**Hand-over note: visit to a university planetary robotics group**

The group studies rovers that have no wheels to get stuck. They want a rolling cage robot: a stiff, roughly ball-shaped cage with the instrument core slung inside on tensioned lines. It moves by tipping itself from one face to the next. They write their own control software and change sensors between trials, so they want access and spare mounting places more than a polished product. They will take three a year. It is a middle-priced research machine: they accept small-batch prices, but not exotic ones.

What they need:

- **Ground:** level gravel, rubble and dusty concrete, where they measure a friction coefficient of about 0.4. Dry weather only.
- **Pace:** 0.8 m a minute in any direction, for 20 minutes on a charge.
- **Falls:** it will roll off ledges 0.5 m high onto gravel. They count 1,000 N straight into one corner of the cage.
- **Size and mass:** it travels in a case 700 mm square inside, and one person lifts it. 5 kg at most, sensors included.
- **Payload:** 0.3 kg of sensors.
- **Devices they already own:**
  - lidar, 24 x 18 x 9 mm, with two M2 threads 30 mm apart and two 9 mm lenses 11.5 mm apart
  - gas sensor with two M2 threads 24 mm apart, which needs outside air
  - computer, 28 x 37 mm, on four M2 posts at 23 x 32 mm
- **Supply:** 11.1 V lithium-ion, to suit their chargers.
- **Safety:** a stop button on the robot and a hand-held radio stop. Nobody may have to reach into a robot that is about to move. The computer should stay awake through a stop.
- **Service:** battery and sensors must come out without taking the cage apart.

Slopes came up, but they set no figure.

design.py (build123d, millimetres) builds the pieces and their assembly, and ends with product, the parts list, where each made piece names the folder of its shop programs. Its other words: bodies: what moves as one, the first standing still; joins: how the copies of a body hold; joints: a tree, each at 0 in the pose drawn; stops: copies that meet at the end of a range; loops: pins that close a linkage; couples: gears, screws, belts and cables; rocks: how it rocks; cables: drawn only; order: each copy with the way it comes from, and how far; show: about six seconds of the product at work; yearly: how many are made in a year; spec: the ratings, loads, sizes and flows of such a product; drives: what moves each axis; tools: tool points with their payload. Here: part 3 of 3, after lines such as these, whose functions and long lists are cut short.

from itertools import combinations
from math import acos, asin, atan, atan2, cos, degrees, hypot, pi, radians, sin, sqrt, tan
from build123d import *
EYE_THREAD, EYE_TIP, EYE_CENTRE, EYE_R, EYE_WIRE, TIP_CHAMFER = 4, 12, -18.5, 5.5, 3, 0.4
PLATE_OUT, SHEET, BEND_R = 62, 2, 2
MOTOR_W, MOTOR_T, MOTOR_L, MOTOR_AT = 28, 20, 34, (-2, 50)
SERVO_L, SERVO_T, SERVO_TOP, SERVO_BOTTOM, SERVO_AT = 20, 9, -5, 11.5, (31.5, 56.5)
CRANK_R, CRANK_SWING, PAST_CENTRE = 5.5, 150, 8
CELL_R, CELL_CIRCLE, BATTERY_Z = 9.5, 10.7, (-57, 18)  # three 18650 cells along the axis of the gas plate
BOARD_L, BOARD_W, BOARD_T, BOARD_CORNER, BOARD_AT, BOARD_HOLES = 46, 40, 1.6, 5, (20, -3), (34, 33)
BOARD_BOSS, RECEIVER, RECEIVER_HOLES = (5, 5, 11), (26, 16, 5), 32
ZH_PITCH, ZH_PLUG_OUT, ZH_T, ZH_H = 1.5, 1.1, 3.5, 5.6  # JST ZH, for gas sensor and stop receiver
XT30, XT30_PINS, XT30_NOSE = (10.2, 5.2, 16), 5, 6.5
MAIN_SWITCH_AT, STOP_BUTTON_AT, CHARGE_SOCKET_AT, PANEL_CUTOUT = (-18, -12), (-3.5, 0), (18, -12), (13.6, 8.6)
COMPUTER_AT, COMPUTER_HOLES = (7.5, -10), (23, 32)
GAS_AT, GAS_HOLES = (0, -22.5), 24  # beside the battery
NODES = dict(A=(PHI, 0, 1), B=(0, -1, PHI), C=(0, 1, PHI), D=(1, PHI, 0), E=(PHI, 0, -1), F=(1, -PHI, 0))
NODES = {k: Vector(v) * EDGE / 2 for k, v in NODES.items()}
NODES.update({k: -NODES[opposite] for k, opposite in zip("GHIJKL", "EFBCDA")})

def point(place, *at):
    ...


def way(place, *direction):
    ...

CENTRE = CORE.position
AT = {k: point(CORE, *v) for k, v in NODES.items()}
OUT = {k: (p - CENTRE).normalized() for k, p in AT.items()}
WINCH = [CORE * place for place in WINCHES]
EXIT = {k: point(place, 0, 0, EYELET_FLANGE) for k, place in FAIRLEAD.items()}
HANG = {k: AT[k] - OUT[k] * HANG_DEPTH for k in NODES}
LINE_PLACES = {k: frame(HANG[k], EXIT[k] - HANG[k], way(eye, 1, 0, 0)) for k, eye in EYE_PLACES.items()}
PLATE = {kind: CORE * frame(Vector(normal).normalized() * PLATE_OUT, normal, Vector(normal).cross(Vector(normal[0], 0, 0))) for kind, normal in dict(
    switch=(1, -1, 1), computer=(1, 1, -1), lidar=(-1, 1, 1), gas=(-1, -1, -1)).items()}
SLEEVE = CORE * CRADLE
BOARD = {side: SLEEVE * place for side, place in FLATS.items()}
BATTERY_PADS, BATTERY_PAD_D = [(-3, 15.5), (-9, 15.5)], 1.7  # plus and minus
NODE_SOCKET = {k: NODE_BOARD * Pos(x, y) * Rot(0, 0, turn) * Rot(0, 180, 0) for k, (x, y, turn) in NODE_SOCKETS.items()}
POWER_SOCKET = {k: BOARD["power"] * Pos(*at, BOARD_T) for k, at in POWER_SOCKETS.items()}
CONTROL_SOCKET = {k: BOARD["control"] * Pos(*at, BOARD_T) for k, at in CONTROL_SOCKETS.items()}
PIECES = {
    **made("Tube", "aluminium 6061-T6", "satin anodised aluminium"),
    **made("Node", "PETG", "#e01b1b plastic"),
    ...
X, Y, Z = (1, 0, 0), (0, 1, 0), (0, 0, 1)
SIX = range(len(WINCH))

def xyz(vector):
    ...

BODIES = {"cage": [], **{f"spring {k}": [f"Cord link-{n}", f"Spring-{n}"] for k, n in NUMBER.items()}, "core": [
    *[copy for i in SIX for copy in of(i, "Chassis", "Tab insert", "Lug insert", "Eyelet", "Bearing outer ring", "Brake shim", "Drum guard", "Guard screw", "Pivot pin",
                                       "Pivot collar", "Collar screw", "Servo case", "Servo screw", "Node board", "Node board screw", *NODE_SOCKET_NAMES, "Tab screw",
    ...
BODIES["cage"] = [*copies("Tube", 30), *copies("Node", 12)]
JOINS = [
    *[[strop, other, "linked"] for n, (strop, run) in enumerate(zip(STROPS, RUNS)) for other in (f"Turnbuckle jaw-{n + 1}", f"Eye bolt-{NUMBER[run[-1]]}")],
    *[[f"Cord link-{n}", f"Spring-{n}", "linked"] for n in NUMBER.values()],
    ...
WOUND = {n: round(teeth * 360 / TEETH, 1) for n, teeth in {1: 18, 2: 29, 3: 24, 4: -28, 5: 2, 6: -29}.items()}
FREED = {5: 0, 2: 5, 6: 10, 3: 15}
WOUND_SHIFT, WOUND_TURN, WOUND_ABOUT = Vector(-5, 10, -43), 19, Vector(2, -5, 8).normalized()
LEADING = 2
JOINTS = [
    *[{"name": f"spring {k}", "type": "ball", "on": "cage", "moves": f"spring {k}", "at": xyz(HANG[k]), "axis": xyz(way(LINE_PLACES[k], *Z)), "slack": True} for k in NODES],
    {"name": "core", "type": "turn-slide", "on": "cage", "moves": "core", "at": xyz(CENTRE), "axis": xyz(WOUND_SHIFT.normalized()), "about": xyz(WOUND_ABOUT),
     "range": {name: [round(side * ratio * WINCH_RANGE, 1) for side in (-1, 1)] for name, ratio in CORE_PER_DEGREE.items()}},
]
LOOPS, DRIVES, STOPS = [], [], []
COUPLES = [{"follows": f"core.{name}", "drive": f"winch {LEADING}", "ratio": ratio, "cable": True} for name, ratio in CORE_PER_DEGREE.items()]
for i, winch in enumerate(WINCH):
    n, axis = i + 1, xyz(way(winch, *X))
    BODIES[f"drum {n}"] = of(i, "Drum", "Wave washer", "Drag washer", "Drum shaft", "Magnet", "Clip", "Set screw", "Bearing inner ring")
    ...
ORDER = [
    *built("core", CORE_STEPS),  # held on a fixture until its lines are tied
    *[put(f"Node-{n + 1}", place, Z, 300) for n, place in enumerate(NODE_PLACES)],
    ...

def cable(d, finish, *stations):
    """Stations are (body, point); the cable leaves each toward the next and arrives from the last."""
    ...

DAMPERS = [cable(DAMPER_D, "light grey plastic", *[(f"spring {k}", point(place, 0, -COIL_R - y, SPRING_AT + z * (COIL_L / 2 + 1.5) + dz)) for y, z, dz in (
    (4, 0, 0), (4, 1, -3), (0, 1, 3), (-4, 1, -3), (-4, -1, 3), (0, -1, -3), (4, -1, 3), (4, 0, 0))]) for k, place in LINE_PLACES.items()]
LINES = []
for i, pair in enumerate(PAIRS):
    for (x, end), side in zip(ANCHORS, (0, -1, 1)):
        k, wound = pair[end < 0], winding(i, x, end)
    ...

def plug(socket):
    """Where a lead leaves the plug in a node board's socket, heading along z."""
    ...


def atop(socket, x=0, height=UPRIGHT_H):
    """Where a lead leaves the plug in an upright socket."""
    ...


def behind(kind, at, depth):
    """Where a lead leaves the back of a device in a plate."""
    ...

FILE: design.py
def lead(d, finish, start, end, place, way_points, body="core"):
    """A lead from one terminal to another, square to both, through points given in a place's frame."""
    made_up = cable(d, finish, ("core", start.position), *[("core", point(place, *at)) for at in way_points], (body, end.position))
    made_up["through"][0][2], made_up["through"][-1][2] = xyz(way(start, *Z)), xyz(-way(end, *Z))
    return made_up


def twin(pair, side):
    """The red and the black wire of a twin lead, which starts out with the red one toward the side given."""
    wires = {1: [], -1: []}
    for body, at, heading in pair["through"]:
        side = Vector(heading).cross(side).cross(Vector(heading)).normalized()
        for sign, stations in wires.items():
            stations.append([body, xyz(Vector(at) + side * sign * pair["d"] / 4), heading])
    return [{"d": pair["d"] / 2, "finish": finish, "through": stations} for finish, stations in zip((RED_WIRE, BLACK_WIRE), wires.values())]


# Leads: thickness, colour and the two terminals
RED_WIRE, BLACK_WIRE = "#b3121f rubber", "black rubber"
TERMINALS = {
    **{name: (2.2, colour, SLEEVE * Pos(-XT30[1] / 2, side * XT30_PINS / 2, BATTERY_Z[1] + XT30[2] - 2) * Rot(0, -90, 0), BOARD["power"] * Pos(*pad, BOARD_T))
       for name, colour, side, pad in zip(("plus", "minus"), (RED_WIRE, BLACK_WIRE), (-1, 1), BATTERY_PADS)},
    **{f"trunk {i + 1}": (2.4, BLACK_WIRE, atop(POWER_SOCKET[i + 1]), plug(WINCH[i] * NODE_SOCKET["trunk"])) for i in SIX},
    "link": (2, BLACK_WIRE, atop(POWER_SOCKET["link"]), atop(CONTROL_SOCKET["link"])),
    **{name: (1.8, RED_WIRE, atop(CONTROL_SOCKET["switches"], x), behind("switch", at, depth))
       for name, x, at, depth in (("main", -4, MAIN_SWITCH_AT, 9), ("stop", 0, STOP_BUTTON_AT, 11), ("charge", 4, CHARGE_SOCKET_AT, 9))},
    "receiver": (1.5, BLACK_WIRE, atop(CONTROL_SOCKET["receiver"], height=ZH_H), BOARD["receiver"] * Pos(0, 0, RECEIVER[2])),
    "computer": (2, BLACK_WIRE, atop(CONTROL_SOCKET["computer"]), behind("computer", (COMPUTER_AT[0] - 4, COMPUTER_AT[1] + 4), SHEET + 6.2)),
    "lidar": (1.5, BLACK_WIRE, atop(CONTROL_SOCKET["lidar"]), behind("lidar", (0, 0), SHEET + 9)),
    "gas": (1.5, BLACK_WIRE, atop(CONTROL_SOCKET["gas"], height=ZH_H), PLATE["gas"] * Pos(*GAS_AT, -SHEET - 6) * Rot(0, 90, 0) * Pos(0, 0, 9)),
}
MOTOR_TERMINAL = Pos(-6, MOTOR_AT[0] + MOTOR_T / 2, 42.5) * Rot(-90, 0, 0)
SERVO_TERMINAL = Pos(8, 23, SERVO_AT[1] - SERVO_T / 2) * Rot(180, 0, 0)

# Their ways, in the cradle's frame and in a winch's; a lead to a plate has a loop that lets the plate lift 50 to reach its plug
WAYS = {
    "plus": [(-20.5, -5, 34.5), (-28, -9, 28.5), (-31.5, -4, 17.5)],
    "minus": [(-22, -1, 38), (-32, 1.5, 31), (-32, 6.5, 19)],
    "trunk 1": [(-37.5, -17.5, 4), (-39, -23.5, 1), (-34.5, -28.5, -1.5), (-19, -28, -1), (-4, -35.5, 3.5), (6, -35.5, 10), (19, -33, 8)],
    "trunk 2": [(-37, 16, 2), (-38, 21, -3), (-31.5, 27, -6), (-19.5, 28, -4), (-5, 34.5, -1.5), (5, 38, 5)],
    "trunk 3": [(-52.5, 5.5, 5.5), (-58.5, -4, 1.5), (-55, -11, -1.5), (-50, -13, -3), (-43.5, -12.5, -1.5), (-39.5, -13, 4)],
    "trunk 4": [(-40, -18, -1), (-41.5, -26, -2), (-35.5, -31.5, -4), (-18, -28.5, -3.5), (-6, -36, -1.5), (6, -39, 4)],
    "trunk 5": [(-36.5, -3, -0.5), (-44.5, -14.5, 10), (-44.5, -13, 18.5), (-41.5, -4, 22), (-38.5, 9, 10)],
    "trunk 6": [(-36.5, 17.5, -4), (-37, 24, -7.5), (-31.5, 29, -8.5), (-18.5, 28, -7.5), (-1.5, 36.5, -3), (15.5, 22, 1), (22.5, 22, 2.5)],
    "link": [(-37, -18.5, -8), (-34.5, -26.5, -7.5), (-16.5, -28.5, -8), (-6, -43, -8.5), (1.5, -41.5, -5.5)],
    "main": [(14.5, -35, 6), (22.5, -48.5, 2), (31, -51, 1.5), (36, -45.5, -0.5), (24.5, -24, -2), (34, -18, -0.5)],
    "stop": [(19.5, -45, 13.5), (14, -53.5, 12.5), (7, -54.5, 8), (3, -46.5, -1.5), (9.5, -36, -4), (17.5, -34, 2)],
    "charge": [(22, -33, 5), (21.5, -45.5, 4.5), (12, -50, 5.5), (1.5, -40, 11), (5.5, -28, 24.5)],
    "receiver": [(33, -21, -4.5), (37.5, -16.5, -6), (34, -1.5, -6), (29.5, 21, -4.5), (20.5, 25.5, -3.5)],
    "computer": [(38.5, -37, 1.5), (46.5, -35, -2), (48, -26.5, -4.5), (34.5, -4, -3.5), (34.5, 2.5, -4), (35.5, 8, -6.5), (34.5, 14, -9.5),
                 (32.5, 17.5, -10.5), (28.5, 24.5, -8.5), (26, 30, -2), (26.5, 34.5, 9), (28.5, 37, 14)],
    "lidar": [(2, -42.5, -2.5), (-8, -47, -9), (-12.5, -43.5, -9.5), (-14, -32, -6.5), (-19, -27, -5.5), (-34, -30.5, -6), (-44, -32, -6),
              (-49.5, -26.5, -5.5), (-42.5, -5, -3.5), (-36, 3, 2.5), (-36.5, 4, 9)],
    "gas": [(40.5, -28, -12.5), (46, -21, -11.5), (34, -2.5, -8), (31.5, 6.5, -9), (27, 12.5, -11), (21, 16, -12.5), (9, 20, -12.5),
            (-1, 28.5, -13), (-2.5, 37.5, -17.5), (2.5, 41.5, -29.5), (3, 37.5, -40.5), (-5.5, 31, -51), (-17, 22, -55)],
}
MOTOR_WAY = [(-21.5, 14.5, 43.5), (-10, 15, 44.5)]
SERVO_WAY = [(-21.5, 15.5, 50), (-11, 20, 45.5), (3, 22.5, 45)]
LEADS = []
for name, way_points in WAYS.items():
    laid = lead(*TERMINALS[name], SLEEVE, way_points)
    LEADS += twin(laid, way(BOARD["control"], *X)) if name in ("main", "stop", "charge") else [laid]
for i, winch in enumerate(WINCH):
    LEADS += [lead(1.8, BLACK_WIRE, plug(winch * NODE_SOCKET["motor"]), winch * MOTOR_TERMINAL, winch, MOTOR_WAY, f"rocker {i + 1}"),
              lead(1.5, BLACK_WIRE, plug(winch * NODE_SOCKET["servo"]), winch * SERVO_TERMINAL, winch, SERVO_WAY)]

# ---------------------------------------------------------------- a throw


def eyelet_at(k, part):
    """Where a line leaves the core at a part of its wound shift and turn."""
    return CENTRE + WOUND_SHIFT * part + (EXIT[k] - CENTRE).rotate(Axis((0, 0, 0), WOUND_ABOUT), WOUND_TURN * part)


def swing(k, part):
    """Tilt and lean of a spring that points to its eyelet."""
    along = way(LINE_PLACES[k], *Z)
    tilt_axis = along.cross(min((Vector(axis) for axis in (X, Y, Z)), key=lambda axis: abs(axis.dot(along)))).normalized()
    line = (eyelet_at(k, part) - HANG[k]).normalized()
    return {f"spring {k}.tilt": round(degrees(atan2(-line.dot(along.cross(tilt_axis)), line.dot(along))), 1), f"spring {k}.lean": round(degrees(asin(line.dot(tilt_axis))), 1)}


def wound_to(angles):
    part = angles[LEADING] / WOUND[LEADING]
    return {**{f"winch {n}": angle for n, angle in angles.items()}, **{name: angle for k in NODES for name, angle in swing(k, part).items()}}


# Winding alone shifts the centre of mass by only half of the 90 mm to a ground edge, so each step is a throw: all six winches wind against each other,
# to 130 N in a spring and 1 N m at a motor; held for 2 s in a step of 8 s, that stays within the motors' rating. All releases wait shut on their stops.
# One broadcast on the bus restarts the node boards' pulse clocks, and each crank then follows a timed ramp of 800 deg/s, which its servo can hold against
# the teeth's push. Whole teeth keep the angle at which they part the same, and each node board learns its release's lead from the moment its drum
# starts to turn: the drums go within 3 ms of their times, and the throw bears 5 either way on ground that grips with 0.4.
# The drag brakes stop the freed drums at these angles, 12 mm of line inside their range. Before a release shuts again, the encoders of motor and drum
# turn the pinion to a tooth gap
FLUNG = {2: -120, 3: -170, 5: 410, 6: 330}
TRIED = [n for n in WOUND if n not in FREED]
TIP_ANGLE = round(180 - degrees(acos(-sqrt(5) / 3)), 1)
TIP_EDGE = (AT["I"] + AT["J"] + (OUT["I"] + OUT["J"]) * EYE_TIP) / 2

SHOW = [
    {"move": wound_to(WOUND), "seconds": 2},
    {"move": {f"release {n}": CRANK_SWING for n in FREED}, "seconds": 0.25},
    {"move": wound_to(FLUNG), "seconds": 0.6},
    {"move": {"rock": TIP_ANGLE, **{f"release {n}": 0 for n in FREED}}, "seconds": 0.9},  # the cage tips onto its next face
    {"move": wound_to(dict.fromkeys(WOUND, 0)), "seconds": 1.4},
    *[{"move": {f"release {n}": CRANK_SWING * (n == free) for n in TRIED}, "seconds": 0.3} for free in (*TRIED, None)],
]

product = {
    "name": "Rolling cage robot",
    "yearly": 3,
    "pieces": PIECES,
    "bodies": BODIES,
    "joins": JOINS,
    "joints": JOINTS,
    "stops": STOPS,
    "loops": LOOPS,
    "couples": COUPLES,
    "drives": DRIVES,
    "tools": [{"on": "Lidar plate-1", "at": xyz(PLATE["lidar"].position), "payload_kg": 0.3}],  # the allowance for all of the core's sensors
    "rocks": {"axis": X, "centre": xyz(TIP_EDGE), "range": [0, TIP_ANGLE]},
    # Rails
    #   VBAT    11.1 V, 13 A peak: battery > XT30 > plus and minus leads (16 AWG) > 15 A fuse on the power board
    #   VLOGIC  11.1 V, 0.6 A: 2 A fuse > link > control board > main switch, and from there as VON
    #   VON     feeds the control board, which makes 5 V 2 A for computer, lidar and stop receiver, and 3.3 V 0.6 A for itself, the buzzer and the gas sensor;
    #           by link and trunks it feeds each node board's angle sensor and controller, which so count their drum's turns through a stop
    #   VMOT    11.1 V: cut-off transistor > a 3 A fuse for each winch > trunk (22 AWG) > node board > motor lead > the driver inside the motor.
    #           The drivers are set to 1.8 A, which is 1.15 N m, or 150 N in a line; each node board makes the 5 V 0.5 A of its release servo from it, which adds 0.3 A
    #   Charge  1 A: charge socket > its lead > diode on the control board, which leaves the contacts dead > link > 2 A fuse > battery, which balances itself
    # Signals
    #   One wire in link, trunks and motor leads is the 5 V open-drain bus from the control board to the six motors, with their encoders, and to the six node boards
    #   The enable line runs from the controller through the stop button and the stop receiver's contact, and by the link to the cut-off transistor: if it opens,
    #   motors and servos are dead. The robot is stopped from afar by letting go of the dead man's switch; wound or not, the releases lie past centre on their stops until
    #   the throw itself, so their load holds them shut, and the springs run the motors slowly back. There is no holding brake and no fan
    #   The control board sounds the buzzer until all six node boards report their drums at mid-travel, also after a stop, but not with the main switch off
    #   After switching on, each winch draws its near line in at 0.7 A until it stalls, and then its far line: the middle tells which turn its drum is on
    #   Main switch, stop button and charge socket have a twin lead each to the control board; computer, lidar, gas sensor and stop receiver a four-wire lead
    #   Like plugs have like pins: PH 4-pin for computer and lidar (5 V, serial), ZH 4-pin for the gas sensor (3.3 V, I2C), ZH 5-pin for the stop receiver (5 V, enable line)
    "cables": [*DAMPERS, *LINES, *LEADS],
    "order": ORDER,
    "show": SHOW,
    "spec": {
        "grams": 4300,
        "volts": 11.1,
        "loads": [{"on": "Disc-1", "newtons": 1000, "way": xyz(-OUT["A"])},  # a fall of 0.5 m onto gravel
                  {"joint": "winch 1", "newton_metres": 1.2}],
    },
}
